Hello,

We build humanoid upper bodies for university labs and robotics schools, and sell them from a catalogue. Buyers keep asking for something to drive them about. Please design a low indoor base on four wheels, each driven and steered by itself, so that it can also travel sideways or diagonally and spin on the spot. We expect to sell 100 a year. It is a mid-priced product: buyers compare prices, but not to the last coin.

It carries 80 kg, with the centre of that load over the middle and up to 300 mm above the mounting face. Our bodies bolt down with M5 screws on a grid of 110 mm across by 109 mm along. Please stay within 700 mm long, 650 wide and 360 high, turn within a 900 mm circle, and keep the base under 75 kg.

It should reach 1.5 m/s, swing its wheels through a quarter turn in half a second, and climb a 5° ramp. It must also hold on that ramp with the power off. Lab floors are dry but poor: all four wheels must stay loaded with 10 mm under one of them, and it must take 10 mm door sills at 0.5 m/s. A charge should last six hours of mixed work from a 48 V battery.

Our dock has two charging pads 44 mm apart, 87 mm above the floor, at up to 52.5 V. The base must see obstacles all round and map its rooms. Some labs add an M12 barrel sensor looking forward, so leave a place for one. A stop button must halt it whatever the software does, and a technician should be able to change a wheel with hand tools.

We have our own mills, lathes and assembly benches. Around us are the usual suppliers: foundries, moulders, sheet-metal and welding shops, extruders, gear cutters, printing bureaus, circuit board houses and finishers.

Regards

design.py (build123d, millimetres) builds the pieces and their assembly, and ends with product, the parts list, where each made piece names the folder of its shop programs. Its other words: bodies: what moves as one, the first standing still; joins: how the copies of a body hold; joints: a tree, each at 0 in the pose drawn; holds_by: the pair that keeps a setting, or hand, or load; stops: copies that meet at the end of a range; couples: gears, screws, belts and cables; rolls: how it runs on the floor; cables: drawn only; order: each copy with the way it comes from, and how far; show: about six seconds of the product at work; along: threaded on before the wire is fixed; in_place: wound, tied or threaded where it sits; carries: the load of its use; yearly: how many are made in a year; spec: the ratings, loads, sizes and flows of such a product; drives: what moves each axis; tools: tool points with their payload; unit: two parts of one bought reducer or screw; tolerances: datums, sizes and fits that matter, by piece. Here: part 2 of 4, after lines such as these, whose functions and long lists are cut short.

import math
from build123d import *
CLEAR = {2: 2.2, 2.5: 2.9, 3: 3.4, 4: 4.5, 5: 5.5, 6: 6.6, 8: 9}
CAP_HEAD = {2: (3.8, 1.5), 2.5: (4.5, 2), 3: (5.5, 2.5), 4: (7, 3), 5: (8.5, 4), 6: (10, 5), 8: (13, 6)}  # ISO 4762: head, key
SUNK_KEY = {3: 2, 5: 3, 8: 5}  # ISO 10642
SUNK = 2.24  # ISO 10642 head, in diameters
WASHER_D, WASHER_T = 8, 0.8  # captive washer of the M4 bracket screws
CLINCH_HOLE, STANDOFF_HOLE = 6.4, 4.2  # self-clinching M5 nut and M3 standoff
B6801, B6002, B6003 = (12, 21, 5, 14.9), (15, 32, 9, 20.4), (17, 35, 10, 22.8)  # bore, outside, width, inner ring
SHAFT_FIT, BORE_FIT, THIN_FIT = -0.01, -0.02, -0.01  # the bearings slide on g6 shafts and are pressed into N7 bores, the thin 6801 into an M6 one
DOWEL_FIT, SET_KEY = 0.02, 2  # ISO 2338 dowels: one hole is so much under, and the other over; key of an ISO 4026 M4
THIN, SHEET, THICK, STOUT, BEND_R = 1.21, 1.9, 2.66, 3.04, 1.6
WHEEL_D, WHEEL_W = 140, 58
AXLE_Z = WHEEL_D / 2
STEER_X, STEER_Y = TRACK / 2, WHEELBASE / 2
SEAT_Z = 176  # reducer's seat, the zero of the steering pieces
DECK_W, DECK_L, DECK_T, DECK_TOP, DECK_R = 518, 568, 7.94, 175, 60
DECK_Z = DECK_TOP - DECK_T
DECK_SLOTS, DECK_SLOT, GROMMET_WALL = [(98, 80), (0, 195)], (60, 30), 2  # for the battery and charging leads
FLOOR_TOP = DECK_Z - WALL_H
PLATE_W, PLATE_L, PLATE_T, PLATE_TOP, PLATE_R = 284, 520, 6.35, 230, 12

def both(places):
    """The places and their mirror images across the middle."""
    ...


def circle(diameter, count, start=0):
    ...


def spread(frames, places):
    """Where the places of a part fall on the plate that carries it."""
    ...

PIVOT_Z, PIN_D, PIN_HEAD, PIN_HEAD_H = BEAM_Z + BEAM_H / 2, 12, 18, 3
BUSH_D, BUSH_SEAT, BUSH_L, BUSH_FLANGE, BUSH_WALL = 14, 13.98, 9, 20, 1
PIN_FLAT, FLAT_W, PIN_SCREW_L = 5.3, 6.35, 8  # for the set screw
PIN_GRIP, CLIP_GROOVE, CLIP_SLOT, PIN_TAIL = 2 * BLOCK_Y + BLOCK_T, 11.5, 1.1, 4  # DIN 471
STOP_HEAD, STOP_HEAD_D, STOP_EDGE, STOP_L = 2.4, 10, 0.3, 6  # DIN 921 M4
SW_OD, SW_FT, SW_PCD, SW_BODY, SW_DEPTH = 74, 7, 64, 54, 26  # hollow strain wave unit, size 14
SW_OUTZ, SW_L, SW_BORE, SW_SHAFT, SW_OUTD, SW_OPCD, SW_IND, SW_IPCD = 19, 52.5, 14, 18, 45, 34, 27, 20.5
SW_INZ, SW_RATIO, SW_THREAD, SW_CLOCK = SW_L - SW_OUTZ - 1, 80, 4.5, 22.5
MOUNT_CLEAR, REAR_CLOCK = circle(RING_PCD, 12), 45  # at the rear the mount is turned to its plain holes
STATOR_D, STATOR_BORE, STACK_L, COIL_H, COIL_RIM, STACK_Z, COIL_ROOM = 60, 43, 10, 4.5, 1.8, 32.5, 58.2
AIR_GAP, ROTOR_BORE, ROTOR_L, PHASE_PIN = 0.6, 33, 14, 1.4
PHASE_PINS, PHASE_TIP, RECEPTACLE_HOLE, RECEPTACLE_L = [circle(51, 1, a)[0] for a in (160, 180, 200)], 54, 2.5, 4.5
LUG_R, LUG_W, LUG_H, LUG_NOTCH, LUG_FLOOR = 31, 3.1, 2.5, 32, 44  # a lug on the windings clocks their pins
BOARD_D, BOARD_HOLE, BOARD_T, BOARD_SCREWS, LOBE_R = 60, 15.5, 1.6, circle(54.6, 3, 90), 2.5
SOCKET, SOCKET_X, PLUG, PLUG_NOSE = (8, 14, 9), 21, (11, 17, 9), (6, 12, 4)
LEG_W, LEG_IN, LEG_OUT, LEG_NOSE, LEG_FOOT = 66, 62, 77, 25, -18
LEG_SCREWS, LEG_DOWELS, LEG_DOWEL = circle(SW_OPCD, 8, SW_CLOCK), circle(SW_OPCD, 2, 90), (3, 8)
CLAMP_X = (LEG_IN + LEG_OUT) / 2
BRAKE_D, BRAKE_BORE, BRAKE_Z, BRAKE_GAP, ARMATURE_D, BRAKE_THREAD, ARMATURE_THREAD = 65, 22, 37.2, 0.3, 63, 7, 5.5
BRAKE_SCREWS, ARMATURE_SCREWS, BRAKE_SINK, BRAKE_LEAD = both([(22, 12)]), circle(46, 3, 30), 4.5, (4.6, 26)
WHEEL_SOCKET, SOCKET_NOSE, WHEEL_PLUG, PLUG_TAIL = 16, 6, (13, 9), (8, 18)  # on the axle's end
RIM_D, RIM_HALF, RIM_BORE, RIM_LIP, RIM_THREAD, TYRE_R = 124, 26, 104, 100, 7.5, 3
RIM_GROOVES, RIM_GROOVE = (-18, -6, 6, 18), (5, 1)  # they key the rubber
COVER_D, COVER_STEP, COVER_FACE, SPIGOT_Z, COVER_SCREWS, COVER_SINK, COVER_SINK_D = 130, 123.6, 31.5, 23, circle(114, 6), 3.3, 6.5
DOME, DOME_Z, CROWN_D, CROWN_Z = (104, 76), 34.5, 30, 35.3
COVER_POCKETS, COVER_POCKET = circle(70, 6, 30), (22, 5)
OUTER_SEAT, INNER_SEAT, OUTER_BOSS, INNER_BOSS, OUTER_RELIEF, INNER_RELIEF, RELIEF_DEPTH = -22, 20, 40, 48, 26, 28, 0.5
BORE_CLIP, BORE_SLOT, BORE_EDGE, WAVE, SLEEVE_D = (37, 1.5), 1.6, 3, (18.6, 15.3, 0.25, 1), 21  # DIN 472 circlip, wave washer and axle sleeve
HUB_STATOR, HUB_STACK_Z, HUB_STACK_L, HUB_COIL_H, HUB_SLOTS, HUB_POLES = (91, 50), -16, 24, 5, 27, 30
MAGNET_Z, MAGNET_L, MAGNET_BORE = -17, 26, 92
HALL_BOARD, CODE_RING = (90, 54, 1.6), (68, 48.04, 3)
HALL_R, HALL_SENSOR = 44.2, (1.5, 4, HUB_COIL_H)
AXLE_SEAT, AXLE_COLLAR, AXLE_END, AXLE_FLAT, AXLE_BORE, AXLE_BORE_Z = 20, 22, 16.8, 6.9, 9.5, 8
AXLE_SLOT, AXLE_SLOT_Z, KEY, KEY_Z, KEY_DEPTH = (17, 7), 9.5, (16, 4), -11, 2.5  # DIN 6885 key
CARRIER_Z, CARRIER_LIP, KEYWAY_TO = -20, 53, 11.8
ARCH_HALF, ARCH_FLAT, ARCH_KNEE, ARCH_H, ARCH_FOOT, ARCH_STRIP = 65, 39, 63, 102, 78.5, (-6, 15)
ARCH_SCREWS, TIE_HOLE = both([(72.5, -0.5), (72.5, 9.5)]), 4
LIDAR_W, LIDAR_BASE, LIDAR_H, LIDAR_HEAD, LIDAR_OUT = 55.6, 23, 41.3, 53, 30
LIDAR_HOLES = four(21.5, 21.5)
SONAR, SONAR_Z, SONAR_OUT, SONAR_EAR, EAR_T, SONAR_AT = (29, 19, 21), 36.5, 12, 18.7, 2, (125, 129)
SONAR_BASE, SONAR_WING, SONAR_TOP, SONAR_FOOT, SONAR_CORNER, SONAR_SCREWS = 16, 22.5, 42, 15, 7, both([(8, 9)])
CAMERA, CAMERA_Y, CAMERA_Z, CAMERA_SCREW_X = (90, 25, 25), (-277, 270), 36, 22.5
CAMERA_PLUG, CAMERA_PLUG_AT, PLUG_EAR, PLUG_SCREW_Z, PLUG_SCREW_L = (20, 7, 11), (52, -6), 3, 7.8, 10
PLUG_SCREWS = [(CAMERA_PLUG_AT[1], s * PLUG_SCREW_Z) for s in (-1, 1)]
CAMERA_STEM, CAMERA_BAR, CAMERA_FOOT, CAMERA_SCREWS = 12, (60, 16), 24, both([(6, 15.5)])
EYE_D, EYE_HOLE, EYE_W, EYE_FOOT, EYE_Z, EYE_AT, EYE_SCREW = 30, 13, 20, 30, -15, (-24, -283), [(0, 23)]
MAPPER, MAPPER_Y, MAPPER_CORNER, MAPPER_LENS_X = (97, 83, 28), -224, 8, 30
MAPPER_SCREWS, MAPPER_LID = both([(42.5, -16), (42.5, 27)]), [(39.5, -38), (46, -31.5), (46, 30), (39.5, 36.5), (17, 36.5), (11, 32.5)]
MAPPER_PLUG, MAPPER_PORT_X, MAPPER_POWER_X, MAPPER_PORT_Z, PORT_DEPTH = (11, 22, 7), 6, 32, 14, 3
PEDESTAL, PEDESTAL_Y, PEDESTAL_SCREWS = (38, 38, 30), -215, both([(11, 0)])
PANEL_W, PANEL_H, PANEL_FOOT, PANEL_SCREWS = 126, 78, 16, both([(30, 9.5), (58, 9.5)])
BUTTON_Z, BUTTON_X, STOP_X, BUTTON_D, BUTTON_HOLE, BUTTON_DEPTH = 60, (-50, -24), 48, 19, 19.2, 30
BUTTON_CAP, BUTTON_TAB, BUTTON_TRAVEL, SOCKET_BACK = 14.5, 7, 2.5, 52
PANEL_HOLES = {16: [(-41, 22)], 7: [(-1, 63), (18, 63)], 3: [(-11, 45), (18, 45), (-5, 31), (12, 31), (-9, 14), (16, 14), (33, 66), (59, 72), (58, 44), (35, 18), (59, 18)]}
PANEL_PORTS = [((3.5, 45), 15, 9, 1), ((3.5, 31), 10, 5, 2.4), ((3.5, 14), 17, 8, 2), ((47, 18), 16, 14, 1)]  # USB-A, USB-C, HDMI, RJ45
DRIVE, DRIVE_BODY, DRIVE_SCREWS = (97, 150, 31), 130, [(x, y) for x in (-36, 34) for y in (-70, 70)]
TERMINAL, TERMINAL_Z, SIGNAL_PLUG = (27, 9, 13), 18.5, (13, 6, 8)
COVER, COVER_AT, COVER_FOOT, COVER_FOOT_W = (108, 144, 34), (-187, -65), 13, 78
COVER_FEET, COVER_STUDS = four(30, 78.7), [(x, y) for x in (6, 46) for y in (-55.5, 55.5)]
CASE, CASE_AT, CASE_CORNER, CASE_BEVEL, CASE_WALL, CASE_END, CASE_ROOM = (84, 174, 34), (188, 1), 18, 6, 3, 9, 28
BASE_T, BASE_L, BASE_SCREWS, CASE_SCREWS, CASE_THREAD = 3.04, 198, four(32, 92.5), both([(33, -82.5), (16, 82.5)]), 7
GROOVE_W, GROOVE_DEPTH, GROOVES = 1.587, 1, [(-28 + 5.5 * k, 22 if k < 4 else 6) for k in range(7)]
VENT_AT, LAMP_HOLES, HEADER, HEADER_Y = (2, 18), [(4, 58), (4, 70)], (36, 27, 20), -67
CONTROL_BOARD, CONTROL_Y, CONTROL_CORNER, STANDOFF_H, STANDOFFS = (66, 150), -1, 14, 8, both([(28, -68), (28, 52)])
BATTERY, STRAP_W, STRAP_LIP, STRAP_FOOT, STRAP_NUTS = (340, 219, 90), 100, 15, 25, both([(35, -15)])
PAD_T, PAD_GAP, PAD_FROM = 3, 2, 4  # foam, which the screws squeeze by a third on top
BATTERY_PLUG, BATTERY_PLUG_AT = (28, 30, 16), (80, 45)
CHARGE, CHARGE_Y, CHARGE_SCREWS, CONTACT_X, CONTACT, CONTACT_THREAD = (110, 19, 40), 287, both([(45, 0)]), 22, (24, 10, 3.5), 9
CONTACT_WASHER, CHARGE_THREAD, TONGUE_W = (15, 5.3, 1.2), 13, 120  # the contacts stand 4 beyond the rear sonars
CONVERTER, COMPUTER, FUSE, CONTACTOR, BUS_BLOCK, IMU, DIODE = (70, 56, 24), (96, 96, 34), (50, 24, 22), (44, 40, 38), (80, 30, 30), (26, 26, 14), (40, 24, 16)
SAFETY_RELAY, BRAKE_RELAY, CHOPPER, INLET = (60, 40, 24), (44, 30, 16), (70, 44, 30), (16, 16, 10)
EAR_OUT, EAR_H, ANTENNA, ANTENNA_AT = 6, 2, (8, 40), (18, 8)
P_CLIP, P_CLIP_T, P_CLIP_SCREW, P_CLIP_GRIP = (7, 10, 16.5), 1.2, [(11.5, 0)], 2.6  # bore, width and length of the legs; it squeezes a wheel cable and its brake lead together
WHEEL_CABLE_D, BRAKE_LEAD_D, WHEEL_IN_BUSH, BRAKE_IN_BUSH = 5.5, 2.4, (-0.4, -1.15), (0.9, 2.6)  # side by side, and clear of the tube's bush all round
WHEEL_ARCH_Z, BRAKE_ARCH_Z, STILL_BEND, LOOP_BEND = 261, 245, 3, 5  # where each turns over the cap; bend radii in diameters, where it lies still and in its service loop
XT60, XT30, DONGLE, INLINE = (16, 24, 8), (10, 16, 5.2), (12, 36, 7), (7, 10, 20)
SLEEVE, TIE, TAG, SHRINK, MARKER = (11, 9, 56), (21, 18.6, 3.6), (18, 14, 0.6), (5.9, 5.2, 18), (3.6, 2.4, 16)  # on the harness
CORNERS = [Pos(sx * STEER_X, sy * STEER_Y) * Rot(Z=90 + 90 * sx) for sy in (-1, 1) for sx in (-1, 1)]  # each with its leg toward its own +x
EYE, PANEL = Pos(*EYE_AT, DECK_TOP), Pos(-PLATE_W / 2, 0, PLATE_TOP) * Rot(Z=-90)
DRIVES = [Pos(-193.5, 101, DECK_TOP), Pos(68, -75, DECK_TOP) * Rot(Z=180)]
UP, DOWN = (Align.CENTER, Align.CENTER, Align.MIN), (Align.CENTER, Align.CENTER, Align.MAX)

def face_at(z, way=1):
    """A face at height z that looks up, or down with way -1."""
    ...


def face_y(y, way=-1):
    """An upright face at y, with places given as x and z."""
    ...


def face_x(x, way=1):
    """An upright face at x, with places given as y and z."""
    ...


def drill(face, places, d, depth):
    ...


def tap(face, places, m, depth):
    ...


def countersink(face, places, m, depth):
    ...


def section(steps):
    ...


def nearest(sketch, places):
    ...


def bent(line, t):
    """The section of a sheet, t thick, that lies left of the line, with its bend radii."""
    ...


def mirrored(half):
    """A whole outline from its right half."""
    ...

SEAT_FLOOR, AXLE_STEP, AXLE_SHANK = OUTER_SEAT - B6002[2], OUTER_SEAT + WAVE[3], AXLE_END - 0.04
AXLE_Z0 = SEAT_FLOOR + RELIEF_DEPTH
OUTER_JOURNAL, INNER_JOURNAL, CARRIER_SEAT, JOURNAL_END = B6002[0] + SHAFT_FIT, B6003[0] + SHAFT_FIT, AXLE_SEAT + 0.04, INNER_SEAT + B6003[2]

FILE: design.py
AXLE = [(0, AXLE_Z0), (OUTER_JOURNAL, AXLE_Z0, 0.5), (OUTER_JOURNAL, AXLE_STEP), (CARRIER_SEAT, AXLE_STEP, 0.5), (CARRIER_SEAT, 0), (AXLE_COLLAR, 0), (AXLE_COLLAR, INNER_SEAT),
        (INNER_JOURNAL, INNER_SEAT), (INNER_JOURNAL, JOURNAL_END), (AXLE_SHANK, JOURNAL_END + 0.5), (AXLE_SHANK, LEG_OUT, 0.5), (AXLE_BORE, LEG_OUT, 0.8), (AXLE_BORE, AXLE_BORE_Z),
        (0, AXLE_BORE_Z - AXLE_BORE / 2 * math.tan(math.radians(20)))]
SLOT_FLOOR, KEY_FLOOR = -2, AXLE_SEAT / 2 - KEY_DEPTH


def slot_plan(z, size):
    with BuildSketch() as plan:
        with Locations((0, z)):
            SlotOverall(*size, rotation=90)
    return plan.sketch


def make_axle():
    with BuildPart() as axle:
        revolve(section(AXLE), Axis.Z)
        with Locations((-AXLE_FLAT - AXLE_END / 2, 0, CLAMP_X)):  # the clamp screw lies in this notch, so the axle can neither turn nor slide out
            Box(AXLE_END, AXLE_END, FLAT_W, mode=Mode.SUBTRACT)
        extrude(Plane.XZ.offset(-SLOT_FLOOR) * slot_plan(AXLE_SLOT_Z, AXLE_SLOT), amount=-AXLE_COLLAR, mode=Mode.SUBTRACT)  # the cable's way in
        extrude(Plane.XZ.offset(-KEY_FLOOR) * slot_plan(KEY_Z, KEY), amount=-AXLE_COLLAR, mode=Mode.SUBTRACT)
    return axle.part


AXLE_SLEEVE = [(B6003[0] + 0.1, JOURNAL_END, 0.3), (SLEEVE_D, JOURNAL_END, 0.3), (SLEEVE_D, LEG_IN, 0.3), (B6003[0] + 0.1, LEG_IN, 0.3)]


def make_axle_sleeve():
    with BuildPart() as sleeve:
        revolve(section(AXLE_SLEEVE), Axis.Z)
    return sleeve.part


CARRIER = [(AXLE_SEAT, CARRIER_Z, 0.5), (CARRIER_LIP, CARRIER_Z, 0.5), (CARRIER_LIP, HUB_STACK_Z), (HUB_STATOR[1] - 0.04, HUB_STACK_Z), (HUB_STATOR[1] - 0.04, 0, 0.8), (AXLE_SEAT, 0, 0.5)]


def make_stator_carrier():
    with BuildPart() as carrier:
        revolve(section(CARRIER), Axis.Z)
        Box(KEYWAY_TO, KEY[1], -CARRIER_Z, align=(Align.MIN, Align.CENTER, Align.MAX), mode=Mode.SUBTRACT)
    return carrier.part


RIM = [(RIM_LIP, -RIM_HALF, 0.5), (RIM_D, -RIM_HALF), (RIM_D, RIM_HALF), (RIM_BORE + 0.04, RIM_HALF, 0.5), (RIM_BORE + 0.04, MAGNET_Z), (RIM_LIP, MAGNET_Z)]


def rim_grooves():
    with BuildSketch(Plane.XZ) as half:
        with Locations(*[(RIM_D / 2, z) for z in RIM_GROOVES]):
            Rectangle(*RIM_GROOVE[::-1], align=(Align.MAX, Align.CENTER))
    return half.sketch


def make_rim():
    with BuildPart() as rim:
        revolve(section(RIM), Axis.Z)
        revolve(rim_grooves(), Axis.Z, mode=Mode.SUBTRACT)
        for way in (-1, 1):
            tap(face_at(way * RIM_HALF, way), COVER_SCREWS, 3, RIM_THREAD)
    return rim.part


OUTER_COVER = [(0, -CROWN_Z), (CROWN_D - 4, -CROWN_Z), (CROWN_D, -DOME_Z), (DOME[1], -DOME_Z), (DOME[0], -COVER_FACE), (COVER_D, -COVER_FACE, 1), (COVER_D, -WHEEL_W / 2), (COVER_STEP, -WHEEL_W / 2), (COVER_STEP, -RIM_HALF),
               (RIM_LIP - 0.04, -RIM_HALF), (RIM_LIP - 0.04, -SPIGOT_Z, 0.5), (OUTER_BOSS, -SPIGOT_Z), (OUTER_BOSS, OUTER_SEAT), (B6002[1] + BORE_FIT, OUTER_SEAT, 0.4), (B6002[1] + BORE_FIT, SEAT_FLOOR),
               (OUTER_RELIEF, SEAT_FLOOR), (OUTER_RELIEF, SEAT_FLOOR - RELIEF_DEPTH), (0, SEAT_FLOOR - RELIEF_DEPTH)]


def make_outer_cover():
    with BuildPart() as cover:
        revolve(section(OUTER_COVER), Axis.Z)
        drill(face_at(-COVER_FACE, -1), COVER_SCREWS, CLEAR[3], COVER_FACE - RIM_HALF)
        drill(face_at(-COVER_FACE, -1), COVER_SCREWS, COVER_SINK_D, COVER_SINK)
        drill(face_at(-SPIGOT_Z), COVER_POCKETS, *COVER_POCKET)
    return cover.part


BOSS_END = INNER_SEAT - BORE_SLOT - BORE_EDGE
INNER_COVER = [(B6003[1] + BORE_FIT, BOSS_END, 0.4), (INNER_BOSS, BOSS_END, 0.4), (INNER_BOSS, SPIGOT_Z), (RIM_BORE, SPIGOT_Z, 0.5), (RIM_BORE, RIM_HALF), (COVER_STEP, RIM_HALF), (COVER_STEP, WHEEL_W / 2),
               (COVER_D, WHEEL_W / 2), (COVER_D, COVER_FACE, 1), (INNER_RELIEF, COVER_FACE), (INNER_RELIEF, INNER_SEAT + B6003[2]), (B6003[1] + BORE_FIT, INNER_SEAT + B6003[2])]


def make_inner_cover():
    with BuildPart() as cover:
        revolve(section(INNER_COVER), Axis.Z)
        drill(face_at(INNER_SEAT), [(0, 0)], BORE_CLIP[0], BORE_SLOT)  # DIN 472 groove
        drill(face_at(COVER_FACE), COVER_SCREWS, CLEAR[3], COVER_FACE - RIM_HALF)
        drill(face_at(COVER_FACE), COVER_SCREWS, COVER_SINK_D, COVER_SINK)
        tap(face_at(COVER_FACE), ARMATURE_SCREWS, 3, ARMATURE_THREAD)
    return cover.part


TYRE_CROWN = 0.4


def tyre_section():
    with BuildSketch(Plane.XZ) as half:
        edge = WHEEL_D / 2 - TYRE_CROWN
        with BuildLine():
            Polyline((edge, WHEEL_W / 2), (RIM_D / 2, WHEEL_W / 2), (RIM_D / 2, -WHEEL_W / 2), (edge, -WHEEL_W / 2))
            ThreePointArc((edge, -WHEEL_W / 2), (WHEEL_D / 2, 0), (edge, WHEEL_W / 2))
        make_face()
        fillet(half.vertices().group_by(Axis.X)[-1], TYRE_R)
    return half.sketch


def make_tyre():
    with BuildPart() as tyre:
        revolve(tyre_section(), Axis.Z)
        revolve(rim_grooves(), Axis.Z)  # it is vulcanised on the rim, and fills its grooves
    return tyre.part


# ================================================================ sheet brackets: each looks toward its own -y
ARCH_TIES = [Pos(s * (ARCH_HALF + ARCH_FLAT) / 2, sum(ARCH_STRIP) / 2, (ARCH_KNEE + ARCH_H) / 2) * Rot(Y=s * math.degrees(math.atan2(ARCH_H - ARCH_KNEE, ARCH_HALF - ARCH_FLAT))) for s in (-1, 1)]


def make_lidar_arch():
    front, back = ARCH_STRIP
    pad = LIDAR_W / 2
    with BuildPart() as arch:
        extrude(Plane.XZ * bent(mirrored([(ARCH_FOOT, THICK), (ARCH_HALF, THICK), (ARCH_HALF, ARCH_KNEE), (ARCH_FLAT, ARCH_H)]), THICK), amount=2 * LIDAR_W, both=True)
        with BuildSketch() as plan:
            with Locations((0, front)):
                RectangleRounded(2 * ARCH_FOOT, back - front, 2, align=(Align.CENTER, Align.MIN))
            with Locations((0, -LIDAR_OUT)):
                RectangleRounded(LIDAR_W, LIDAR_W, 6)
            Rectangle(LIDAR_W, -4 * front)
            fillet(nearest(plan, both([(pad, front)])), 5)
        extrude(amount=ARCH_H, mode=Mode.INTERSECT)
        drill(face_at(THICK), ARCH_SCREWS, CLEAR[4], THICK)
        drill(face_at(ARCH_H), [(x, y - LIDAR_OUT) for x, y in LIDAR_HOLES], CLEAR[2.5], THICK)
        with Locations(*ARCH_TIES):
            Cylinder(TIE_HOLE / 2, 3 * THICK, mode=Mode.SUBTRACT)
    return arch.part


def angle_section(height, foot, t):
    """An upright at y = 0 whose foot runs toward +y."""
    return Plane.YZ * bent([(0, height), (0, 0), (foot, 0)], t)


def make_sonar_bracket():
    with BuildPart() as bracket:
        extrude(angle_section(SONAR_TOP, SONAR_FOOT, STOUT), amount=SONAR_WING, both=True)
        with BuildSketch(Plane.XZ) as front:
            Polygon(*mirrored([(SONAR_BASE, 0), (SONAR_BASE, SONAR_TOP / 4), (SONAR_WING, SONAR_TOP * 0.6), (SONAR_WING, SONAR_TOP)]), align=None)
            fillet(front.vertices().group_by(Axis.Y)[-1], 2)
            with Locations((0, SONAR_Z + 5)):
                RectangleRounded(SONAR[0] + 0.6, SONAR[1] + 10.6, 6, mode=Mode.SUBTRACT)
        extrude(amount=-SONAR_FOOT, mode=Mode.INTERSECT)
        chamfer(bracket.edges().filter_by(Axis.Z).group_by(Axis.Y)[-1], SONAR_CORNER)
        drill(face_at(STOUT), SONAR_SCREWS, CLEAR[4], STOUT)
        drill(face_y(0), both([(SONAR_EAR, SONAR_Z)]), 3, STOUT)
    return bracket.part


def make_camera_bracket():
    with BuildPart() as bracket:
        extrude(angle_section(CAMERA_Z + CAMERA_BAR[1] / 2, CAMERA_FOOT, STOUT), amount=CAMERA_BAR[0] / 2, both=True)
        with BuildSketch(Plane.XZ) as front:
            Rectangle(2 * CAMERA_STEM, CAMERA_Z, align=(Align.CENTER, Align.MIN))
            with Locations((0, CAMERA_Z)):
                RectangleRounded(*CAMERA_BAR, 3)
            fillet(nearest(front, both([(CAMERA_STEM, CAMERA_Z - CAMERA_BAR[1] / 2)])), 4)
        extrude(amount=-CAMERA_FOOT, mode=Mode.INTERSECT)
        fillet(bracket.edges().filter_by(Axis.Z).group_by(Axis.Y)[-1], 2)
        drill(face_at(STOUT), CAMERA_SCREWS, CLEAR[4], STOUT)
        drill(face_y(0), both([(CAMERA_SCREW_X, CAMERA_Z)]), CLEAR[3], STOUT)
    return bracket.part


def make_sensor_eye():
    with BuildPart() as eye:
        extrude(Plane.YZ * bent([(EYE_FOOT, SHEET), (0, SHEET), (0, EYE_Z - EYE_D / 2)], SHEET), amount=EYE_D / 2, both=True)
        with BuildSketch(Plane.XZ):
            with Locations((0, EYE_Z)):
                Rectangle(EYE_W, SHEET - EYE_Z, align=(Align.CENTER, Align.MIN))
                Circle(EYE_D / 2)
                Circle(EYE_HOLE / 2, mode=Mode.SUBTRACT)
        extrude(amount=-EYE_FOOT, mode=Mode.INTERSECT)
        fillet(eye.edges().filter_by(Axis.Z).group_by(Axis.Y)[-1], 2)
        drill(face_at(SHEET), EYE_SCREW, CLEAR[4], SHEET)
    return eye.part


def make_button_panel():
    with BuildPart() as panel:
        extrude(angle_section(PANEL_H, PANEL_FOOT, THICK), amount=PANEL_W / 2, both=True)
        fillet(panel.edges().filter_by(Axis.Y).group_by(Axis.Z)[-1] + panel.edges().filter_by(Axis.Z).group_by(Axis.Y)[-1], 2)
        with BuildSketch(Plane.XZ):
            for at, width, height, radius in PANEL_PORTS:
                with Locations(at):
                    RectangleRounded(width, height, radius)
        extrude(amount=-THICK, mode=Mode.SUBTRACT)
        for d, places in PANEL_HOLES.items():
            drill(face_y(0), places, d, THICK)
        drill(face_y(0), [(x, BUTTON_Z) for x in (*BUTTON_X, STOP_X)], BUTTON_HOLE, THICK)
        drill(face_at(THICK), PANEL_SCREWS, CLEAR[4], THICK)
    return panel.part


def make_converter_cover():
    x, y, high = COVER[0] / 2, COVER[1] / 2, COVER[2]
    knee = BEND_R + THIN
    with BuildPart() as cover:
        extrude(Plane.YZ.offset(knee - x) * bent(mirrored([(y + COVER_FOOT, THIN), (y, THIN), (y, high)]), THIN), amount=2 * x - knee)
        with Locations(*[(sx * (COVER_FOOT_W / 2 + x), sy * y, 0) for sx in (-1, 1) for sy in (-1, 1)]):  # the feet are narrower than the walls
            Box(2 * x, 2 * COVER_FOOT + 2, knee + THIN, align=UP, mode=Mode.SUBTRACT)
        extrude(Plane.XZ * bent([(0, high), (-x, high), (-x, THIN)], THIN), amount=y - knee - THIN, both=True)
        with Locations((THIN / 2 - x, 0, THIN)):  # the end flange covers the corners
            Box(THIN, 2 * y, high - knee - 2 * THIN, align=UP)
        drill(face_at(THIN), COVER_FEET, CLEAR[4], THIN)
        drill(face_at(high), COVER_STUDS, 3, THIN)
    return cover.part


def make_battery_clamp():
    high = BATTERY[2] + PAD_GAP
    with BuildPart() as clamp:
        extrude(Plane.YZ * bent([(-STRAP_FOOT, 0), (0, 0), (0, high), (STRAP_LIP, high)], SHEET), amount=STRAP_W / 2, both=True)
        ends = clamp.edges().filter_by(Axis.Z).group_by(Axis.Y)
        fillet(ends[0] + ends[-1], 3)
        drill(face_at(SHEET), STRAP_NUTS, CLINCH_HOLE, SHEET)
    return clamp.part


# ================================================================ control unit, pedestal and charging contacts
def case_plan(wall=0, end=0, radius=2):
    x, y = CASE[0] / 2 - wall, CASE[1] / 2 - end
    with BuildSketch() as plan:
        Polygon(*mirrored([(x, -y), (x, y - CASE_CORNER), (x - CASE_CORNER, y)]), align=None)
        fillet(plan.vertices(), radius)
    return plan.sketch


def case_room():
    return case_plan(CASE_WALL, CASE_END, 7)


NOTCH_W, NOTCH_H = HEADER[0] + 0.4, STANDOFF_H + BOARD_T + HEADER[2] + 0.2 - BASE_T


def make_control_case():
    width, length, high = CASE
    with BuildPart() as case:
        extrude(case_plan(), amount=high)
        with BuildSketch(Plane.XZ):
            with Locations(*both([(width / 2, high)])):
                RegularPolygon(CASE_BEVEL, 4)
        extrude(amount=length, both=True, mode=Mode.SUBTRACT)
        extrude(case_room(), amount=CASE_ROOM, mode=Mode.SUBTRACT)
        with Locations((0, -length / 2, 0)):
            Box(NOTCH_W, 3 * CASE_END, NOTCH_H, align=UP, mode=Mode.SUBTRACT)
        with BuildSketch(Plane.XY.offset(high)):
            for x, end in GROOVES:
                SlotCenterPoint((x, -length / 2), (x, end), GROOVE_W)
        extrude(amount=-GROOVE_DEPTH, mode=Mode.SUBTRACT)
        drill(face_at(high), [VENT_AT], 6, high - CASE_ROOM)
        drill(face_at(high), LAMP_HOLES, 3, high - CASE_ROOM)
        tap(face_at(0, -1), CASE_SCREWS, 3, CASE_THREAD)
    return case.part


def make_control_base():
    with BuildPart() as base:
        with BuildSketch():
            RectangleRounded(CASE[0], BASE_L, 5)
        extrude(amount=BASE_T)
        drill(face_at(BASE_T), BASE_SCREWS, CLEAR[4], BASE_T)
        drill(face_at(BASE_T), STANDOFFS, STANDOFF_HOLE, BASE_T)
        countersink(face_at(0, -1), CASE_SCREWS, 3, BASE_T)
    return base.part


CONTROL_OUTLINE = mirrored([(CONTROL_BOARD[0] / 2, CONTROL_Y - CONTROL_BOARD[1] / 2), (CONTROL_BOARD[0] / 2, CONTROL_Y + CONTROL_BOARD[1] / 2 - CONTROL_CORNER),
                            (CONTROL_BOARD[0] / 2 - CONTROL_CORNER, CONTROL_Y + CONTROL_BOARD[1] / 2)])


def make_control_board():
    with BuildPart() as board:
        with BuildSketch():
            Polygon(*CONTROL_OUTLINE, align=None)
        extrude(amount=BOARD_T)
        drill(face_at(BOARD_T), STANDOFFS, 3.2, BOARD_T)
    return board.part


def pedestal_plan():
    with BuildSketch() as plan:
        RectangleRounded(*PEDESTAL[:2], 6)
    return plan.sketch


def make_camera_pedestal():
    with BuildPart() as pedestal:
        extrude(pedestal_plan(), amount=PEDESTAL[2])
        drill(face_at(PEDESTAL[2]), PEDESTAL_SCREWS, CLEAR[4], PEDESTAL[2])
    return pedestal.part


CONTACT_PLACES = both([(CONTACT_X, CHARGE[2] * 0.6)])


def make_charge_block():
    with BuildPart() as block:
        Box(*CHARGE, align=UP)
        drill(face_y(CHARGE[1] / 2, 1), CONTACT_PLACES, CONTACT[1], CHARGE[1])
        tap(face_at(0, -1), CHARGE_SCREWS, 5, CHARGE_THREAD)
    return block.part


# The shank passes right through the block, so that the lead's lug is clamped metal to metal
CONTACT_STEPS = [(0, -CHARGE[1]), (CONTACT[1] - 0.2, -CHARGE[1], 0.3), (CONTACT[1] - 0.2, 0), (CONTACT[0], 0), (CONTACT[0], CONTACT[2], 1), (0, CONTACT[2])]


def make_charge_contact():
    with BuildPart() as contact:
        revolve(section(CONTACT_STEPS), Axis.Z)
        tap(face_at(-CHARGE[1], -1), [(0, 0)], 5, CONTACT_THREAD)
    return contact.part


# ================================================================ bought: fasteners and bearings
def make_cap_screw(m, length, washer=0):
    head, key = CAP_HEAD[m]
    foot = [(WASHER_D, 0), (WASHER_D, washer), (head, washer)] if washer else [(head, 0)]
    with BuildPart() as screw:
        revolve(section([(0, washer - length), (m, washer - length, 0.12 * m), (m, 0), *foot, (head, washer + m, 0.1 * m), (0, washer + m)]), Axis.Z)
        with BuildSketch(Plane.XY.offset(washer + m)):
            RegularPolygon(key / 2, 6, major_radius=False)
        extrude(amount=-0.55 * m, mode=Mode.SUBTRACT)
    return screw.part

def make_sunk_screw(m, length):
    with BuildPart() as screw:
        revolve(section([(0, -length), (m, -length, 0.1 * m), (m, (1 - SUNK) * m / 2), (SUNK * m, 0), (0, 0)]), Axis.Z)
        with BuildSketch():
            RegularPolygon(SUNK_KEY[m] / 2, 6, major_radius=False)
        extrude(amount=-0.44 * m, mode=Mode.SUBTRACT)
    return screw.part


def turned(steps):
    with BuildPart() as piece:
        revolve(section(steps), Axis.Z)
    return piece.part


def make_ring(outside, bore, high):
    return turned([(bore, 0), (outside, 0), (outside, high), (bore, high)])


def make_inner_ring(size):
    return make_ring(size[3], size[0], size[2])


def make_outer_ring(size):
    _, outside, wide, inner = size
    shield = outside - 0.4 * (outside - inner)
    return turned([(inner + 0.1, 0.3), (shield, 0.3), (shield, 0), (outside, 0), (outside, wide), (shield, wide), (shield, wide - 0.3), (inner + 0.1, wide - 0.3)])


def make_stop_screw():
    with BuildPart() as screw:
        revolve(section([(0, -STOP_L), (4, -STOP_L, 0.5), (4, 0), (STOP_HEAD_D, 0), (STOP_HEAD_D, STOP_HEAD, STOP_EDGE), (0, STOP_HEAD)]), Axis.Z)
        with Locations((0, 0, STOP_HEAD)):
            Box(1, STOP_HEAD_D, STOP_HEAD / 2, align=DOWN, mode=Mode.SUBTRACT)
    return screw.part


def make_bush():
    return turned([(PIN_D, BUSH_WALL - BUSH_L), (BUSH_D, BUSH_WALL - BUSH_L, 0.3), (BUSH_D, 0), (BUSH_FLANGE, 0), (BUSH_FLANGE, BUSH_WALL), (PIN_D, BUSH_WALL)])


def make_clinch_nut():
    return turned([(5, -0.9), (CLINCH_HOLE, -0.9), (CLINCH_HOLE, 0), (8.7, 0), (8.7, 2), (5, 2)])


def make_stud():
    return turned([(0, 0), (3, 0), (3, 12, 0.36), (0, 12)])


def make_circlip():
    inner, lug, back, gap, wide = CLIP_GROOVE / 2, 3.3, 1.8, 3.3, 3.4
    with BuildPart() as ring:
        with BuildSketch():
            with Locations((0, 0.2 * back)):
                Circle(inner + 0.8 * back)
            with Locations(*both([((gap + wide) / 2, -0.6 * inner)])):
                Rectangle(wide, inner + lug, align=(Align.CENTER, Align.MAX))
            Circle(inner + lug, mode=Mode.INTERSECT)
            Circle(inner, mode=Mode.SUBTRACT)
            Rectangle(gap, inner + 2 * lug, align=(Align.CENTER, Align.MAX), mode=Mode.SUBTRACT)
            with Locations(*both([((gap + wide) / 2, -6.5)])):
                Circle(0.85, mode=Mode.SUBTRACT)
        extrude(amount=1)
    return ring.part


def make_bore_circlip():
    outer, lug, back, gap, hole = BORE_CLIP[0] / 2, 5.4, 3.4, 6.8, 2.5
    with BuildPart() as ring:
        with BuildSketch():
            Circle(outer)
            with Locations((0, -0.2 * back)):
                Circle(outer - 0.8 * back, mode=Mode.SUBTRACT)
            with Locations((0, lug - outer)):
                Rectangle(gap + 4 * hole, lug, align=(Align.CENTER, Align.MAX))
            Circle(outer, mode=Mode.INTERSECT)
            Rectangle(gap, 2 * outer, align=(Align.CENTER, Align.MAX), mode=Mode.SUBTRACT)
            with Locations(*both([(gap / 2 + hole, -15)])):
                Circle(hole / 2, mode=Mode.SUBTRACT)
        extrude(amount=BORE_CLIP[1])
    return ring.part


def make_wave_washer():
    """At its working height; free, it is 1.9 high."""
    outside, bore, thick, high = WAVE
    wave, turns = (high - thick) / 2, [math.radians(a) for a in range(0, 360, 10)]
    rims = [Edge.make_spline([(d / 2 * math.cos(a), d / 2 * math.sin(a), wave + wave * math.cos(3 * a)) for a in turns], periodic=True) for d in (bore, outside)]
    with BuildPart() as washer:
        extrude(Face.make_surface_from_curves(*rims), amount=thick, dir=(0, 0, 1))
    return washer.part


def make_dowel(d, length):
    return turned([(0, 0), (d, 0, 0.1 * d), (d, length, 0.1 * d), (0, length)])


def make_set_screw(length):
    with BuildPart() as screw:
        revolve(section([(0, -length), (4, -length, 0.48), (4, 0), (0, 0)]), Axis.Z)
        with BuildSketch():
            RegularPolygon(SET_KEY / 2, 6, major_radius=False)
        extrude(amount=-3.1, mode=Mode.SUBTRACT)
    return screw.part


def make_key():
    with BuildPart() as key:
        with BuildSketch():
            SlotOverall(*KEY)
        extrude(amount=KEY[1])
        chamfer(key.faces().sort_by(Axis.Z)[0].edges() + key.faces().sort_by(Axis.Z)[-1].edges(), 0.2)
    return key.part


# ================================================================ bought: reducer, with its output up as its data sheet has it, motors and brake
def make_reducer_housing():
    with BuildPart() as case:
        with Locations((0, 0, -SW_DEPTH)):
            Cylinder(SW_BODY / 2, SW_DEPTH + SW_OUTZ - 1, align=UP)
        chamfer(case.edges().filter_by(GeomType.CIRCLE), 0.8)
        Cylinder(SW_OD / 2, SW_FT, align=UP)
        drill(face_at(SW_FT), circle(SW_PCD, 8), 3.5, SW_FT)
        with BuildSketch(Plane.XY.offset(0.2 * SW_DEPTH - SW_DEPTH)):  # joint of the input cover
            Circle(SW_BODY / 2 + 1)
            Circle(SW_BODY / 2 - 0.4, mode=Mode.SUBTRACT)
        extrude(amount=0.5, mode=Mode.SUBTRACT)
        drill(face_at(-SW_DEPTH, -1), circle(0.86 * SW_BODY, 6, 30), 0.07 * SW_BODY, 2)  # sunk screws of the cover
        with Locations((0, 0, 2)):  # the output turns in here, on its rollers
            Cylinder(SW_OUTD / 2 + 0.45, SW_OUTZ, align=UP, mode=Mode.SUBTRACT)
        Hole(SW_SHAFT / 2 + 0.45)
    return case.part


def make_reducer_output():
    with BuildPart() as disc:
        with Locations((0, 0, 2.3)):
            Cylinder(SW_OUTD / 2, SW_OUTZ - 2.3, align=UP)
        chamfer(disc.edges().filter_by(GeomType.CIRCLE), 0.5)
        drill(face_at(SW_OUTZ), circle(SW_OPCD, 8), 3, SW_THREAD)
        drill(face_at(SW_OUTZ), spread([Rot(Z=SW_CLOCK)], LEG_DOWELS), LEG_DOWEL[0] + DOWEL_FIT, SW_THREAD)
        drill(face_at(SW_OUTZ), [(0, 0)], SW_SHAFT + 5, 1)  # seat of the shaft's seal
        Hole(SW_SHAFT / 2 + 0.45)
    return disc.part


def make_reducer_input():
    with BuildPart() as shaft:
        with Locations((0, 0, -SW_INZ)):
            Cylinder(SW_SHAFT / 2, SW_L, align=UP)
            Cylinder(SW_IND / 2, SW_INZ - SW_DEPTH - 0.4, align=UP)
        drill(face_at(-SW_INZ, -1), circle(SW_IPCD, 6), 3, SW_THREAD)
        Hole(SW_BORE / 2)
        chamfer(shaft.faces().sort_by(Axis.Z)[-1].edges(), 0.5)
    return shaft.part


def slotted_ring(outside, bore, high, at, count, slot):
    """A lamination stack or magnet ring, with its slot mouths or pole gaps on the diameter at."""
    with BuildPart() as ring:
        with BuildSketch():
            Circle(outside / 2)
            Circle(bore / 2, mode=Mode.SUBTRACT)
            with PolarLocations(at / 2, count):
                Rectangle(*slot, mode=Mode.SUBTRACT)
        extrude(amount=high)
    return ring.part


def coil_ends(outside, bore, stack, high, count):
    with BuildPart() as coils:
        for z in (-high, stack):
            revolve(section([(bore, z), (outside, z), (outside, z + high), (bore, z + high)]), Axis.Z)
        with BuildSketch(Plane.XY.offset(-high), Plane.XY.offset(stack + high / 4)):
            with PolarLocations((outside + bore) / 4, count, start_angle=180 / count):
                Rectangle((outside - bore) / 2 + 2, 1)
        extrude(amount=0.75 * high, mode=Mode.SUBTRACT)
    return coils.part


def make_steering_stator():
    return slotted_ring(STATOR_D, STATOR_BORE, STACK_L, STATOR_BORE, 18, (2.4, 1.2))


def make_steering_windings():
    top, tip = STACK_L + COIL_H, PHASE_TIP - STACK_Z
    with BuildPart() as windings:
        add(coil_ends(STATOR_D - 2 * COIL_RIM, STATOR_BORE + 2.6, STACK_L, COIL_H, 18))
        with Locations((-LUG_R, 0, top)):
            Box(4, LUG_W, LUG_H, align=(Align.MIN, Align.CENTER, Align.MAX))
        with Locations(*PHASE_PINS):
            add(turned([(0, top), (PHASE_PIN, top), (PHASE_PIN, tip - 1), (0.3, tip), (0, tip)]))
    return windings.part


def make_phase_receptacle():
    # a funnel leads the pin in; the six sprung fingers that grip it are left undrawn
    body = RECEPTACLE_HOLE - 0.04
    return turned([(2.4, -0.5), (3, -0.5), (3, 0), (body, 0), (body, RECEPTACLE_L), (PHASE_PIN, RECEPTACLE_L), (PHASE_PIN, 0.4)])


def make_steering_rotor():
    return slotted_ring(STATOR_BORE - 2 * AIR_GAP, ROTOR_BORE, ROTOR_L, STATOR_BORE - 2 * AIR_GAP, 20, (4.8, 0.5))


def make_hub_stator():
    return slotted_ring(*HUB_STATOR, HUB_STACK_L, HUB_STATOR[0], HUB_SLOTS, (4, 2))


def make_hub_windings():
    return coil_ends(HUB_STATOR[0] - 5, HUB_STATOR[1] + 8, HUB_STACK_L, HUB_COIL_H, HUB_SLOTS)


def make_hub_magnets():
    return slotted_ring(RIM_BORE, MAGNET_BORE, MAGNET_L, MAGNET_BORE, HUB_POLES, (5, 0.8))


def make_hall_board():
    with BuildPart() as board:
        Cylinder(HALL_BOARD[0] / 2, HALL_BOARD[2], align=UP)
        drill(face_at(HALL_BOARD[2]), [(0, 0)], HALL_BOARD[1], HALL_BOARD[2])
        with Locations((0, -31, HALL_BOARD[2])):  # reflective read head, 1 from the code disc
            Box(12, 6, 4.4, align=UP)
        with Locations(*[Rot(Z=a) * Pos(HALL_R, 0) for a in (82, 90, 98)]):  # Hall sensors: they reach down to the teeth, and face the magnets' ends
            Box(*HALL_SENSOR, align=(Align.CENTER, Align.CENTER, Align.MAX))
    return board.part


def make_brake_body():
    with BuildPart() as body:
        revolve(section([(BRAKE_BORE, BRAKE_Z), (BRAKE_D, BRAKE_Z, 0.5), (BRAKE_D, LEG_IN, 0.5), (BRAKE_BORE, LEG_IN)]), Axis.Z)
        drill(face_at(LEG_IN), BRAKE_SCREWS, 4, BRAKE_THREAD)
    return body.part


def make_brake_armature():
    top = BRAKE_Z - BRAKE_GAP
    with BuildPart() as disc:
        revolve(section([(INNER_RELIEF, COVER_FACE), (ARMATURE_D, COVER_FACE), (ARMATURE_D, top, 0.5), (INNER_RELIEF, top)]), Axis.Z)
        drill(face_at(top), ARMATURE_SCREWS, CLEAR[3], top - COVER_FACE)
        drill(face_at(top), ARMATURE_SCREWS, 6, top - COVER_FACE - EAR_H)
    return disc.part


# ================================================================ bought: sensors
def make_lidar():
    with BuildPart() as lidar:
        with BuildSketch():
            RectangleRounded(LIDAR_W, LIDAR_W, 7)
        extrude(amount=LIDAR_BASE)
        fillet(lidar.edges().group_by(Axis.Z)[-1], 1.2)
        revolve(section([(0, LIDAR_BASE), (LIDAR_HEAD, LIDAR_BASE), (LIDAR_HEAD, LIDAR_H - 4.6), (LIDAR_HEAD + 0.8, LIDAR_H - 4.6), (LIDAR_HEAD + 0.8, LIDAR_H - 3), (LIDAR_HEAD - 8, LIDAR_H), (0, LIDAR_H)]), Axis.Z)
        with Locations(face_y(LIDAR_W / 2, 1)(0, 6)):  # cable gland
            Cylinder(4.5, 4, align=UP)
        drill(face_at(LIDAR_H), [(0, 0)], 2.5, 0.3)
        with BuildSketch(Plane.XY.offset(LIDAR_H)):  # the scan's zero
            with Locations((0, -16)):
                RegularPolygon(2.4, 3, rotation=-90)
        extrude(amount=-0.3, mode=Mode.SUBTRACT)
        drill(face_at(0, -1), LIDAR_HOLES, 2.5, 4.5)
    return lidar.part


def make_sonar():
    width, high, deep = SONAR
    with BuildPart() as sonar:
        with BuildSketch(Plane.XZ.offset(SONAR_OUT)):
            RectangleRounded(width, high, 6)
        extrude(amount=-deep)
        fillet(sonar.edges().group_by(Axis.Y)[0], 1)
        with BuildSketch(Plane.XZ):
            SlotOverall(2 * SONAR_WING, 8)
        extrude(amount=EAR_T)
        with BuildSketch(Plane.XZ.offset(SONAR_OUT - 4)):  # seam of the front cap
            RectangleRounded(width + 2, high + 2, 7)
            RectangleRounded(width - 0.8, high - 0.8, 5.6, mode=Mode.SUBTRACT)
        extrude(amount=0.6, mode=Mode.SUBTRACT)
        drill(face_y(-SONAR_OUT), both([(6.6, 0)]), 11, 0.5)
        drill(face_y(-EAR_T), both([(SONAR_EAR, 0)]), CLEAR[3], EAR_T)
    return sonar.part


def make_camera_case():
    width, high, deep = CAMERA
    with BuildPart() as case:
        with BuildSketch(Plane.XZ):
            SlotOverall(width, high)
        extrude(amount=deep)
        fillet(case.edges().group_by(Axis.Y)[0], 1)
        with BuildSketch(Plane.XZ.offset(deep)):
            SlotOverall(width - 4, high - 4)
        extrude(amount=-1.5, mode=Mode.SUBTRACT)
        with Locations((0, -4, high / 2)):  # cooling fins
            with GridLocations(4.4, 1, 15, 1):
                Box(2.2, 8, 6, mode=Mode.SUBTRACT)
        drill(face_at(high / 2), [(0, -13)], 2, 1)
        drill(face_y(0, 1), both([(CAMERA_SCREW_X, 0)]), 3, 5)
        drill(face_x(width / 2), PLUG_SCREWS, 2, PLUG_SCREW_L - 1)
        with Locations(CAMERA_PLUG_AT):
            Box(*CAMERA_PLUG, mode=Mode.SUBTRACT)
    return case.part


def make_camera_window():
    width, high, deep = CAMERA
    with BuildPart() as window:
        with BuildSketch(Plane.XZ.offset(deep)):
            SlotOverall(width - 4, high - 4)
        extrude(amount=-1.5)
        drill(face_y(-deep), both([(20, 0)]), 6, 0.6)
    return window.part


def make_camera_plug():
    with BuildPart() as plug:
        Box(*CAMERA_PLUG)
        fillet(plug.edges().filter_by(Axis.X), 2)
        with BuildSketch(Plane.YZ.offset(CAMERA[0] / 2 - CAMERA_PLUG_AT[0])):  # ears for its two locking screws
            SlotCenterToCenter(2 * PLUG_SCREW_Z, CAMERA_PLUG[1] - 1, rotation=90)
            with Locations((0, -PLUG_SCREW_Z), (0, PLUG_SCREW_Z)):
                Circle(CLEAR[2] / 2, mode=Mode.SUBTRACT)
        extrude(amount=PLUG_EAR)
    return plug.part


def make_plug_screw():
    with BuildPart() as screw:
        revolve(section([(0, -PLUG_SCREW_L), (2, -PLUG_SCREW_L, 0.2), (2, 0), (3, 0), (3, 6), (4, 6), (4, 11, 0.3), (0, 11)]), Axis.Z)
        with Locations((0, 0, 11)):
            Box(0.6, 4, 1, align=DOWN, mode=Mode.SUBTRACT)
    return screw.part


def make_mapping_camera():
    width, deep, high = MAPPER
    with BuildPart() as camera:
        with BuildSketch() as plan:
            Rectangle(width, deep)
            chamfer(plan.vertices(), MAPPER_CORNER)
        extrude(amount=high)
        chamfer(camera.edges().group_by(Axis.Z)[-1] + camera.edges().group_by(Axis.Z)[0], 1.5)
        with Locations((0, 4, high)):  # ribbed lid
            with GridLocations(1, 3.5, 1, 12):
                Box(width - 20, 1.2, 1.6, mode=Mode.SUBTRACT)
        with BuildSketch(Plane.XY.offset(high)):  # the lid's seam
            lid = Polygon(*mirrored(MAPPER_LID), align=None)
            offset(lid, -0.6, kind=Kind.INTERSECTION, mode=Mode.SUBTRACT)
        extrude(amount=-0.6, mode=Mode.SUBTRACT)
        with Locations((MAPPER_PORT_X, deep / 2, MAPPER_PORT_Z)):
            Box(MAPPER_PLUG[0], 2 * PORT_DEPTH, MAPPER_PLUG[2], mode=Mode.SUBTRACT)
        with Locations(*[(x, 4, high / 2) for x in (-width / 2, width / 2)]):  # side vents
            with GridLocations(1, 4.6, 1, 12):
                Box(5, 2.4, high - 9, mode=Mode.SUBTRACT)
        lenses = both([(MAPPER_LENS_X, high / 2)])
        drill(face_y(-deep / 2), lenses, 18, 1.5)
        with Locations(*[face_y(1.5 - deep / 2)(*p) for p in lenses]):  # fisheye lenses
            Cone(7, 5, 3, align=UP)
        drill(face_y(-deep / 2 - 1.5), lenses, 7, 0.6)
        with Locations((0, -deep / 2, high / 2)):  # status light
            Box(18, 1, 2, mode=Mode.SUBTRACT)
        drill(face_at(high), MAPPER_SCREWS, 5, 1)
        drill(face_at(0, -1), [(x, y + PEDESTAL_Y - MAPPER_Y) for x, y in PEDESTAL_SCREWS], 4, 10)
    return camera.part


def make_lid_screw():
    with BuildPart() as head:
        Cylinder(2.5, 1.2, align=UP)
        with BuildSketch(Plane.XY.offset(1.2)):
            RegularPolygon(1, 6, major_radius=False)
        extrude(amount=-0.8, mode=Mode.SUBTRACT)
    return head.part


# ================================================================ bought: buttons, drives, plugs and power parts
def button_tabs(mode):
    with Locations(*[(x, y, -BUTTON_DEPTH) for x, y in [(0, 0), *circle(9.5, 4)]]):
        Box(0.5, 2.8, BUTTON_TAB, align=DOWN, mode=mode)


def make_button_body():
    with BuildPart() as body:
        revolve(section([(0, -BUTTON_DEPTH), (BUTTON_D - 2, -BUTTON_DEPTH), (BUTTON_D - 2, -16), (BUTTON_D, -16), (BUTTON_D, 0), (22, 0), (22, 2, 0.8), (0, 2)]), Axis.Z)
        button_tabs(Mode.ADD)
        drill(face_x(BUTTON_D / 2), [(y, 2 - BUTTON_DEPTH - BUTTON_TAB) for y in (-4.75, 0, 4.75)], 1.2, BUTTON_D)
        drill(face_at(2), [(0, 0)], 16.9, 0.25)  # light ring
        drill(face_at(2), [(0, 0)], BUTTON_CAP + 0.2, 2.6 + BUTTON_TRAVEL)
    return body.part


def make_button_cap():
    with BuildPart() as cap:
        with Locations((0, 0, -0.5)):
            Cylinder(BUTTON_CAP / 2, 2.8, align=UP)
        fillet(cap.edges().sort_by(Axis.Z)[-1], 0.25)
    return cap.part


def make_stop_mushroom():
    with BuildPart() as mushroom:
        revolve(section([(0, -0.5), (BUTTON_CAP, -0.5), (BUTTON_CAP, 4.6), (22, 4.6), (22, 10), (0, 10)]), Axis.Z)
        fillet(mushroom.edges().group_by(Axis.Z)[-1], 4)
    return mushroom.part


def make_button_nut():
    with BuildPart() as nut:
        with BuildSketch(Plane.XY.offset(-2)):
            RegularPolygon(11, 6, major_radius=False)
            Circle(BUTTON_D / 2 + 0.04, mode=Mode.SUBTRACT)
        extrude(amount=-3)
    return nut.part


def make_button_socket():
    with BuildPart() as socket:
        revolve(section([(0, -SOCKET_BACK), (15, -SOCKET_BACK, 0.8), (15, -36), (20, -36, 1), (20, -22, 0.5), (BUTTON_D - 2, -22), (BUTTON_D - 2, -BUTTON_DEPTH), (0, -BUTTON_DEPTH)]), Axis.Z)
        with Locations((0, 0, -SOCKET_BACK)):  # contact chambers and latch
            Box(17, 8, SOCKET_BACK - 36, align=UP)
            Box(8, 17, SOCKET_BACK - 36, align=UP)
        with Locations((0, 10.2, -34)):
            Box(5, 3, 18)
        button_tabs(Mode.SUBTRACT)
    return socket.part


def make_wheel_drive():
    width, length, high = DRIVE
    with BuildPart() as drive:
        Box(width, length, EAR_H, align=UP)
        Box(width, DRIVE_BODY, high - 0.5, align=UP)
        with BuildSketch(Plane.XZ):  # the heat sink's side wall, with a lip and a screw channel
            with Locations((-width / 2, 0)):
                Polygon((0, 0), (2, 0), (2, 14), (6, 14), (6, 16), (2, 16), (2, high - 2), (6, high - 2), (6, high), (0, high), align=None)
        extrude(amount=length / 2, both=True)
        drill(face_at(EAR_H), DRIVE_SCREWS, CLEAR[4], EAR_H)
    return drive.part


def make_drive_terminal():
    width, deep, high = TERMINAL
    with BuildPart() as terminal:
        Box(width, deep, high, align=(Align.CENTER, Align.MAX, Align.CENTER))
        poles = [5.08 * k for k in range(-2, 3)]
        drill(face_at(high / 2), [(x, -deep / 2) for x in poles], 3.4, 2)
        with Locations(*[(x, -deep, -2.5) for x in poles]):
            Box(3, 1, 3.5, mode=Mode.SUBTRACT)
    return terminal.part


def make_signal_plug():
    with BuildPart() as plug:
        Box(*SIGNAL_PLUG, align=(Align.CENTER, Align.MAX, Align.CENTER))
        with Locations((0, -SIGNAL_PLUG[1] / 2, SIGNAL_PLUG[2] / 2)):
            Box(4, 4, 2)
    return plug.part


def make_keyed_plug(width, length, high):
    """An XT plug pair: two chamfered edges key it, and a groove parts its halves."""
    with BuildPart() as plug:
        Box(width, length, high, align=UP)
        chamfer(plug.edges().filter_by(Axis.Y).group_by(Axis.X)[-1], high / 4)
        with Locations((0, 0, high)):
            Box(width, 0.5, 0.8, mode=Mode.SUBTRACT)
    return plug.part


def keyed_plan(width, length, _):
    with BuildSketch() as plan:
        Rectangle(width, length)
        chamfer(plan.vertices().group_by(Axis.Y)[-1], width / 4)
        fillet(plan.vertices().group_by(Axis.Y)[0], width / 8)
    return plan.sketch


def make_steering_socket():
    with BuildPart() as socket:
        extrude(keyed_plan(*SOCKET), amount=SOCKET[2])
        extrude(Pos(Z=SOCKET[2]) * keyed_plan(*PLUG_NOSE), amount=-PLUG_NOSE[2], mode=Mode.SUBTRACT)
    return socket.part


def make_steering_plug():
    with BuildPart() as plug:
        extrude(keyed_plan(*PLUG), amount=PLUG[2])
        chamfer(plug.edges().group_by(Axis.Z)[-1], 0.4)
        extrude(keyed_plan(*PLUG_NOSE), amount=-PLUG_NOSE[2])
    return plug.part


def socket_nose():
    """The round insert of a wheel's socket, with the flat that keys it."""
    with BuildSketch() as plan:
        Circle(AXLE_BORE / 2 - 0.02)
        with Locations((0, -4)):
            Rectangle(AXLE_BORE, 2, align=(Align.CENTER, Align.MAX), mode=Mode.SUBTRACT)
    return plan.sketch


def make_wheel_socket():
    with BuildPart() as socket:
        Cylinder(AXLE_BORE / 2 - 0.02, WHEEL_SOCKET - SOCKET_NOSE, align=DOWN)
        extrude(socket_nose(), amount=SOCKET_NOSE)
    return socket.part


def make_wheel_plug():
    across, high = WHEEL_PLUG
    with BuildPart() as plug:
        revolve(section([(0, 0), (across, 0), (across, high, 0.4), (0, high)]), Axis.Z)
        with Locations(face_y(0, 1)(0, high / 2)):
            Cylinder(PLUG_TAIL[0] / 2, PLUG_TAIL[1], align=UP)
        extrude(socket_nose(), amount=SOCKET_NOSE, mode=Mode.SUBTRACT)
    return plug.part


def make_inline_plug():
    with BuildPart() as plug:
        Box(*INLINE)
        with Locations((INLINE[0] / 2, 0, 2)):  # latch
            Box(3, 4, 10)
        with Locations((0, 0, -2)):  # joint of the halves
            Box(INLINE[0], INLINE[1], 0.6, mode=Mode.SUBTRACT)
            Box(INLINE[0] - 1.6, INLINE[1] - 1.6, 0.6)
    return plug.part


def make_p_clip():
    bore, wide, end = P_CLIP
    loop, bend, upper = (bore + P_CLIP_T) / 2, 1 + P_CLIP_T / 2, P_CLIP_GRIP - P_CLIP_T / 2  # to the middle of the band
    middle = loop + P_CLIP_T / 2
    fall = math.degrees(math.asin((middle - upper - bend) / (loop + bend)))
    knee = (loop + bend) * math.cos(math.radians(fall))
    with BuildPart() as clip:
        with BuildLine(Plane.XZ) as band:
            Line((end, P_CLIP_T / 2), (0, P_CLIP_T / 2))
            CenterArc((0, middle), loop, -90, -270 - fall)
            CenterArc((knee, upper + bend), bend, 180 - fall, 90 + fall)
            Line((knee, upper), (end, upper))
        with BuildSketch(Plane((end, 0, P_CLIP_T / 2), (0, 1, 0), (-1, 0, 0))):
            Rectangle(wide, P_CLIP_T)
        sweep(path=band.line)
        drill(face_at(P_CLIP_GRIP), P_CLIP_SCREW, 4.4, P_CLIP_GRIP)
        fillet(clip.edges().filter_by(Axis.Z).group_by(Axis.X)[-1], 0.4 * wide)
    return clip.part


def make_eared_box(length, width, high, fins=0):
    with BuildPart() as box:
        with BuildSketch():
            RectangleRounded(length, width, 3)
        extrude(amount=high)
        with BuildSketch():
            SlotOverall(length + 4 * EAR_OUT, 2 * EAR_OUT)
        extrude(amount=EAR_H)
        if fins:
            with Locations((0, 0, high)):
                with GridLocations(1, (width - 6) / fins, 1, fins):
                    Box(length, 3, 8, mode=Mode.SUBTRACT)
        drill(face_at(EAR_H), both([(length / 2 + EAR_OUT, 0)]), CLEAR[4], EAR_H)
    return box.part


def make_computer():
    with BuildPart() as computer:
        add(make_eared_box(*COMPUTER, 12))
        with Locations(face_x(-COMPUTER[0] / 2, -1)(*ANTENNA_AT)):
            Cylinder(ANTENNA[0] / 2, ANTENNA[1], align=UP)
    return computer.part


def make_service_inlet():
    with BuildPart() as inlet:
        add(make_eared_box(*INLET))
        with Locations((0, INLET[1] / 2, INLET[2] / 2)):  # XT30 mouth
            Box(XT30[0], XT30[1], XT30[2], mode=Mode.SUBTRACT)
    return inlet.part


def make_rounded_box(size, radius):
    with BuildPart() as box:
        Box(*size, align=UP)
        fillet(box.edges(), radius)
    return box.part


def make_control_header():
    width, deep, high = HEADER
    with BuildPart() as header:
        Box(width, deep, high, align=(Align.CENTER, Align.MIN, Align.MIN))
        Box(width, CASE_END, STANDOFF_H + BOARD_T - BASE_T - 0.2, align=(Align.CENTER, Align.MIN, Align.MAX))
    return header.part


CONTROL_PLUG = (42, 34, 22)


def make_control_plug():
    width, deep, high = CONTROL_PLUG
    with BuildPart() as plug:
        with BuildSketch(Plane.XZ):
            RectangleRounded(width, high, 4, align=(Align.CENTER, Align.MIN))
        extrude(amount=deep)
        with Locations((0, -deep * 0.6, high)):  # latch between two guards
            Box(12, 20, 6)
            with GridLocations(22, 1, 2, 1):
                Box(2.5, 22, 5)
        with Locations((0, -deep / 2, high)):
            with GridLocations(34, 1, 2, 1):
                Box(8, 2, 3, mode=Mode.SUBTRACT)
        with Locations((0, -deep, high / 2)):
            Box(width - 6, 4, high - 6, mode=Mode.SUBTRACT)
    return plug.part


def make_battery_pad():
    high = BATTERY[2] + PAD_GAP
    with BuildPart() as pad:
        with BuildSketch(Plane.YZ) as side:
            Polygon((0, PAD_FROM), (PAD_T, PAD_FROM), (PAD_T, high - PAD_T), (STRAP_LIP, high - PAD_T), (STRAP_LIP, high), (0, high), align=None)
            fillet(nearest(side, [(0, high)]), BEND_R)
        extrude(amount=STRAP_W / 2 - 5, both=True)
    return pad.part


def make_grommet():
    length, width = DECK_SLOT
    with BuildPart() as grommet:
        with BuildSketch():
            SlotOverall(length, width)
        extrude(amount=DECK_T)
        with BuildSketch(Plane.XY.offset(-GROMMET_WALL), Plane.XY.offset(DECK_T)):
            SlotOverall(length + 2 * GROMMET_WALL, width + 2 * GROMMET_WALL)
        extrude(amount=GROMMET_WALL)
        with BuildSketch():
            SlotOverall(length - 2 * GROMMET_WALL, width - 2 * GROMMET_WALL)
        extrude(amount=2 * DECK_T, both=True, mode=Mode.SUBTRACT)
    return grommet.part


def make_cable_tie():
    outside, bore, wide = TIE
    with BuildPart() as tie:
        Cylinder(outside / 2, wide)
        with Locations((0, outside / 2 + 1, 0)):
            Box(6, 5, wide + 2)
        Hole(bore / 2)
    return tie.part


def make_cable_tag(d):
    """A flag label, wrapped round a cable of diameter d."""
    with BuildPart() as tag:
        Cylinder(d / 2 + TAG[2], TAG[1])
        Box(TAG[0], TAG[2], TAG[1], align=(Align.MIN, Align.CENTER, Align.CENTER))
        Hole(d / 2)
    return tag.part


def make_vent_plug():
    with BuildPart() as plug:
        with BuildSketch():
            RegularPolygon(5.5, 6, major_radius=False)
        extrude(amount=4.5)
        Cylinder(3, 6, align=DOWN)
    return plug.part


# ================================================================ assembly
def on(frames, face, places):
    """The places on a face of each of the frames."""
    return [frame * face(*p) for frame in frames for p in places]


def xyz(frame, *point):
    return tuple(round(v, 3) for v in (frame * Pos(*point)).position)


def midway(a, b, roll=0):
    """The middle of a straight run of cable, with z along it and x up."""
    way = (Vector(b) - Vector(a)).normalized()
    return Location(Plane((Vector(a) + Vector(b)) / 2, Vector(0, 0, 1) - way * way.Z, way)) * Rot(Z=roll)


HERE = [Location()]
ROCKER = Pos(0, -STEER_Y, PIVOT_Z)
ENDS = [c * Pos(Z=DECK_Z) for c in CORNERS[:2]]
SEATS = [c * Pos(Z=SEAT_Z) for c in CORNERS]
MOUNTS = SEATS[:2] + [s * Rot(Z=REAR_CLOCK) for s in SEATS[2:]]
REDUCERS = [s * Rot(X=180) * Rot(Z=-SW_CLOCK) for s in SEATS]
FLANGES = [s * Rot(Z=a) for s, a in zip(SEATS, (180, 90, 270, 0))]
LEGS = [c * Pos(Z=AXLE_Z) for c in CORNERS]
AXLES = [leg * Location(Plane.YZ) for leg in LEGS]
WHEELS = [axle * Rot(Z=a) for axle, a in zip(AXLES, (0, 12, 14, 0))]
BUTTONS = on([PANEL], face_y(0), [(x, BUTTON_Z) for x in (*BUTTON_X, STOP_X)])
CHARGER, MAPPER_AT = Pos(0, CHARGE_Y, FLOOR_TOP), Pos(0, MAPPER_Y, PLATE_TOP + PEDESTAL[2])
DRIVE_FACES = [Pos(0, -DRIVE_BODY / 2), Pos(0, DRIVE_BODY / 2) * Rot(Z=180), Pos(DRIVE[0] / 2, -31) * Rot(Z=90)]
TERMINALS = [d * Pos(x, 0, TERMINAL_Z) * f for d in DRIVES for x, f in zip((-3.5, -3.5, 0), DRIVE_FACES)]
SIGNALS = [d * Pos(21, 0, TERMINAL_Z) * f for d in DRIVES for f in DRIVE_FACES[:2]]
BATTERY_OUT = Pos(BATTERY[0] / 2 + BATTERY_PLUG[0] / 2, BATTERY_PLUG_AT[0], FLOOR_TOP + BATTERY_PLUG_AT[1] - BATTERY_PLUG[2] / 2)
POWER_PLUGS = [Pos(241, 60, 214), Pos(196, 160, 208) * Rot(Z=70), Pos(160, 162, 208)]
LEAD_PLUGS, LINK = [Pos(-2, 189, PLATE_TOP) * Rot(Z=-25), Pos(-144, 142, 210)], Pos(78, -46, PLATE_TOP) * Rot(Z=90)
POWER_RUN, LIDAR_RUN, TIE_RUN, TIES = [(241, 46, 218), (241, -10, 218)], [(221, 70, 218), (221, 6, 218)], (240, 215), (18, -33, -80)
SHRINK_RUNS = [[xyz(LEAD_PLUGS[0], 0, -y, 3) for y in (9, 27)], [(-31, -34, 233), (-25, -52, 233)], [(MAPPER_POWER_X, MAPPER_Y + MAPPER[1] / 2 + y, 274) for y in (19, 1)]]
MARKER_RUNS = [[xyz(c, *BRAKE_IN_BUSH, BRAKE_ARCH_Z), end] for c, end in zip(CORNERS, ((-176, -194, 251), (192, -198, 267), (-170, 234, 260), (180, 191, 260)))]
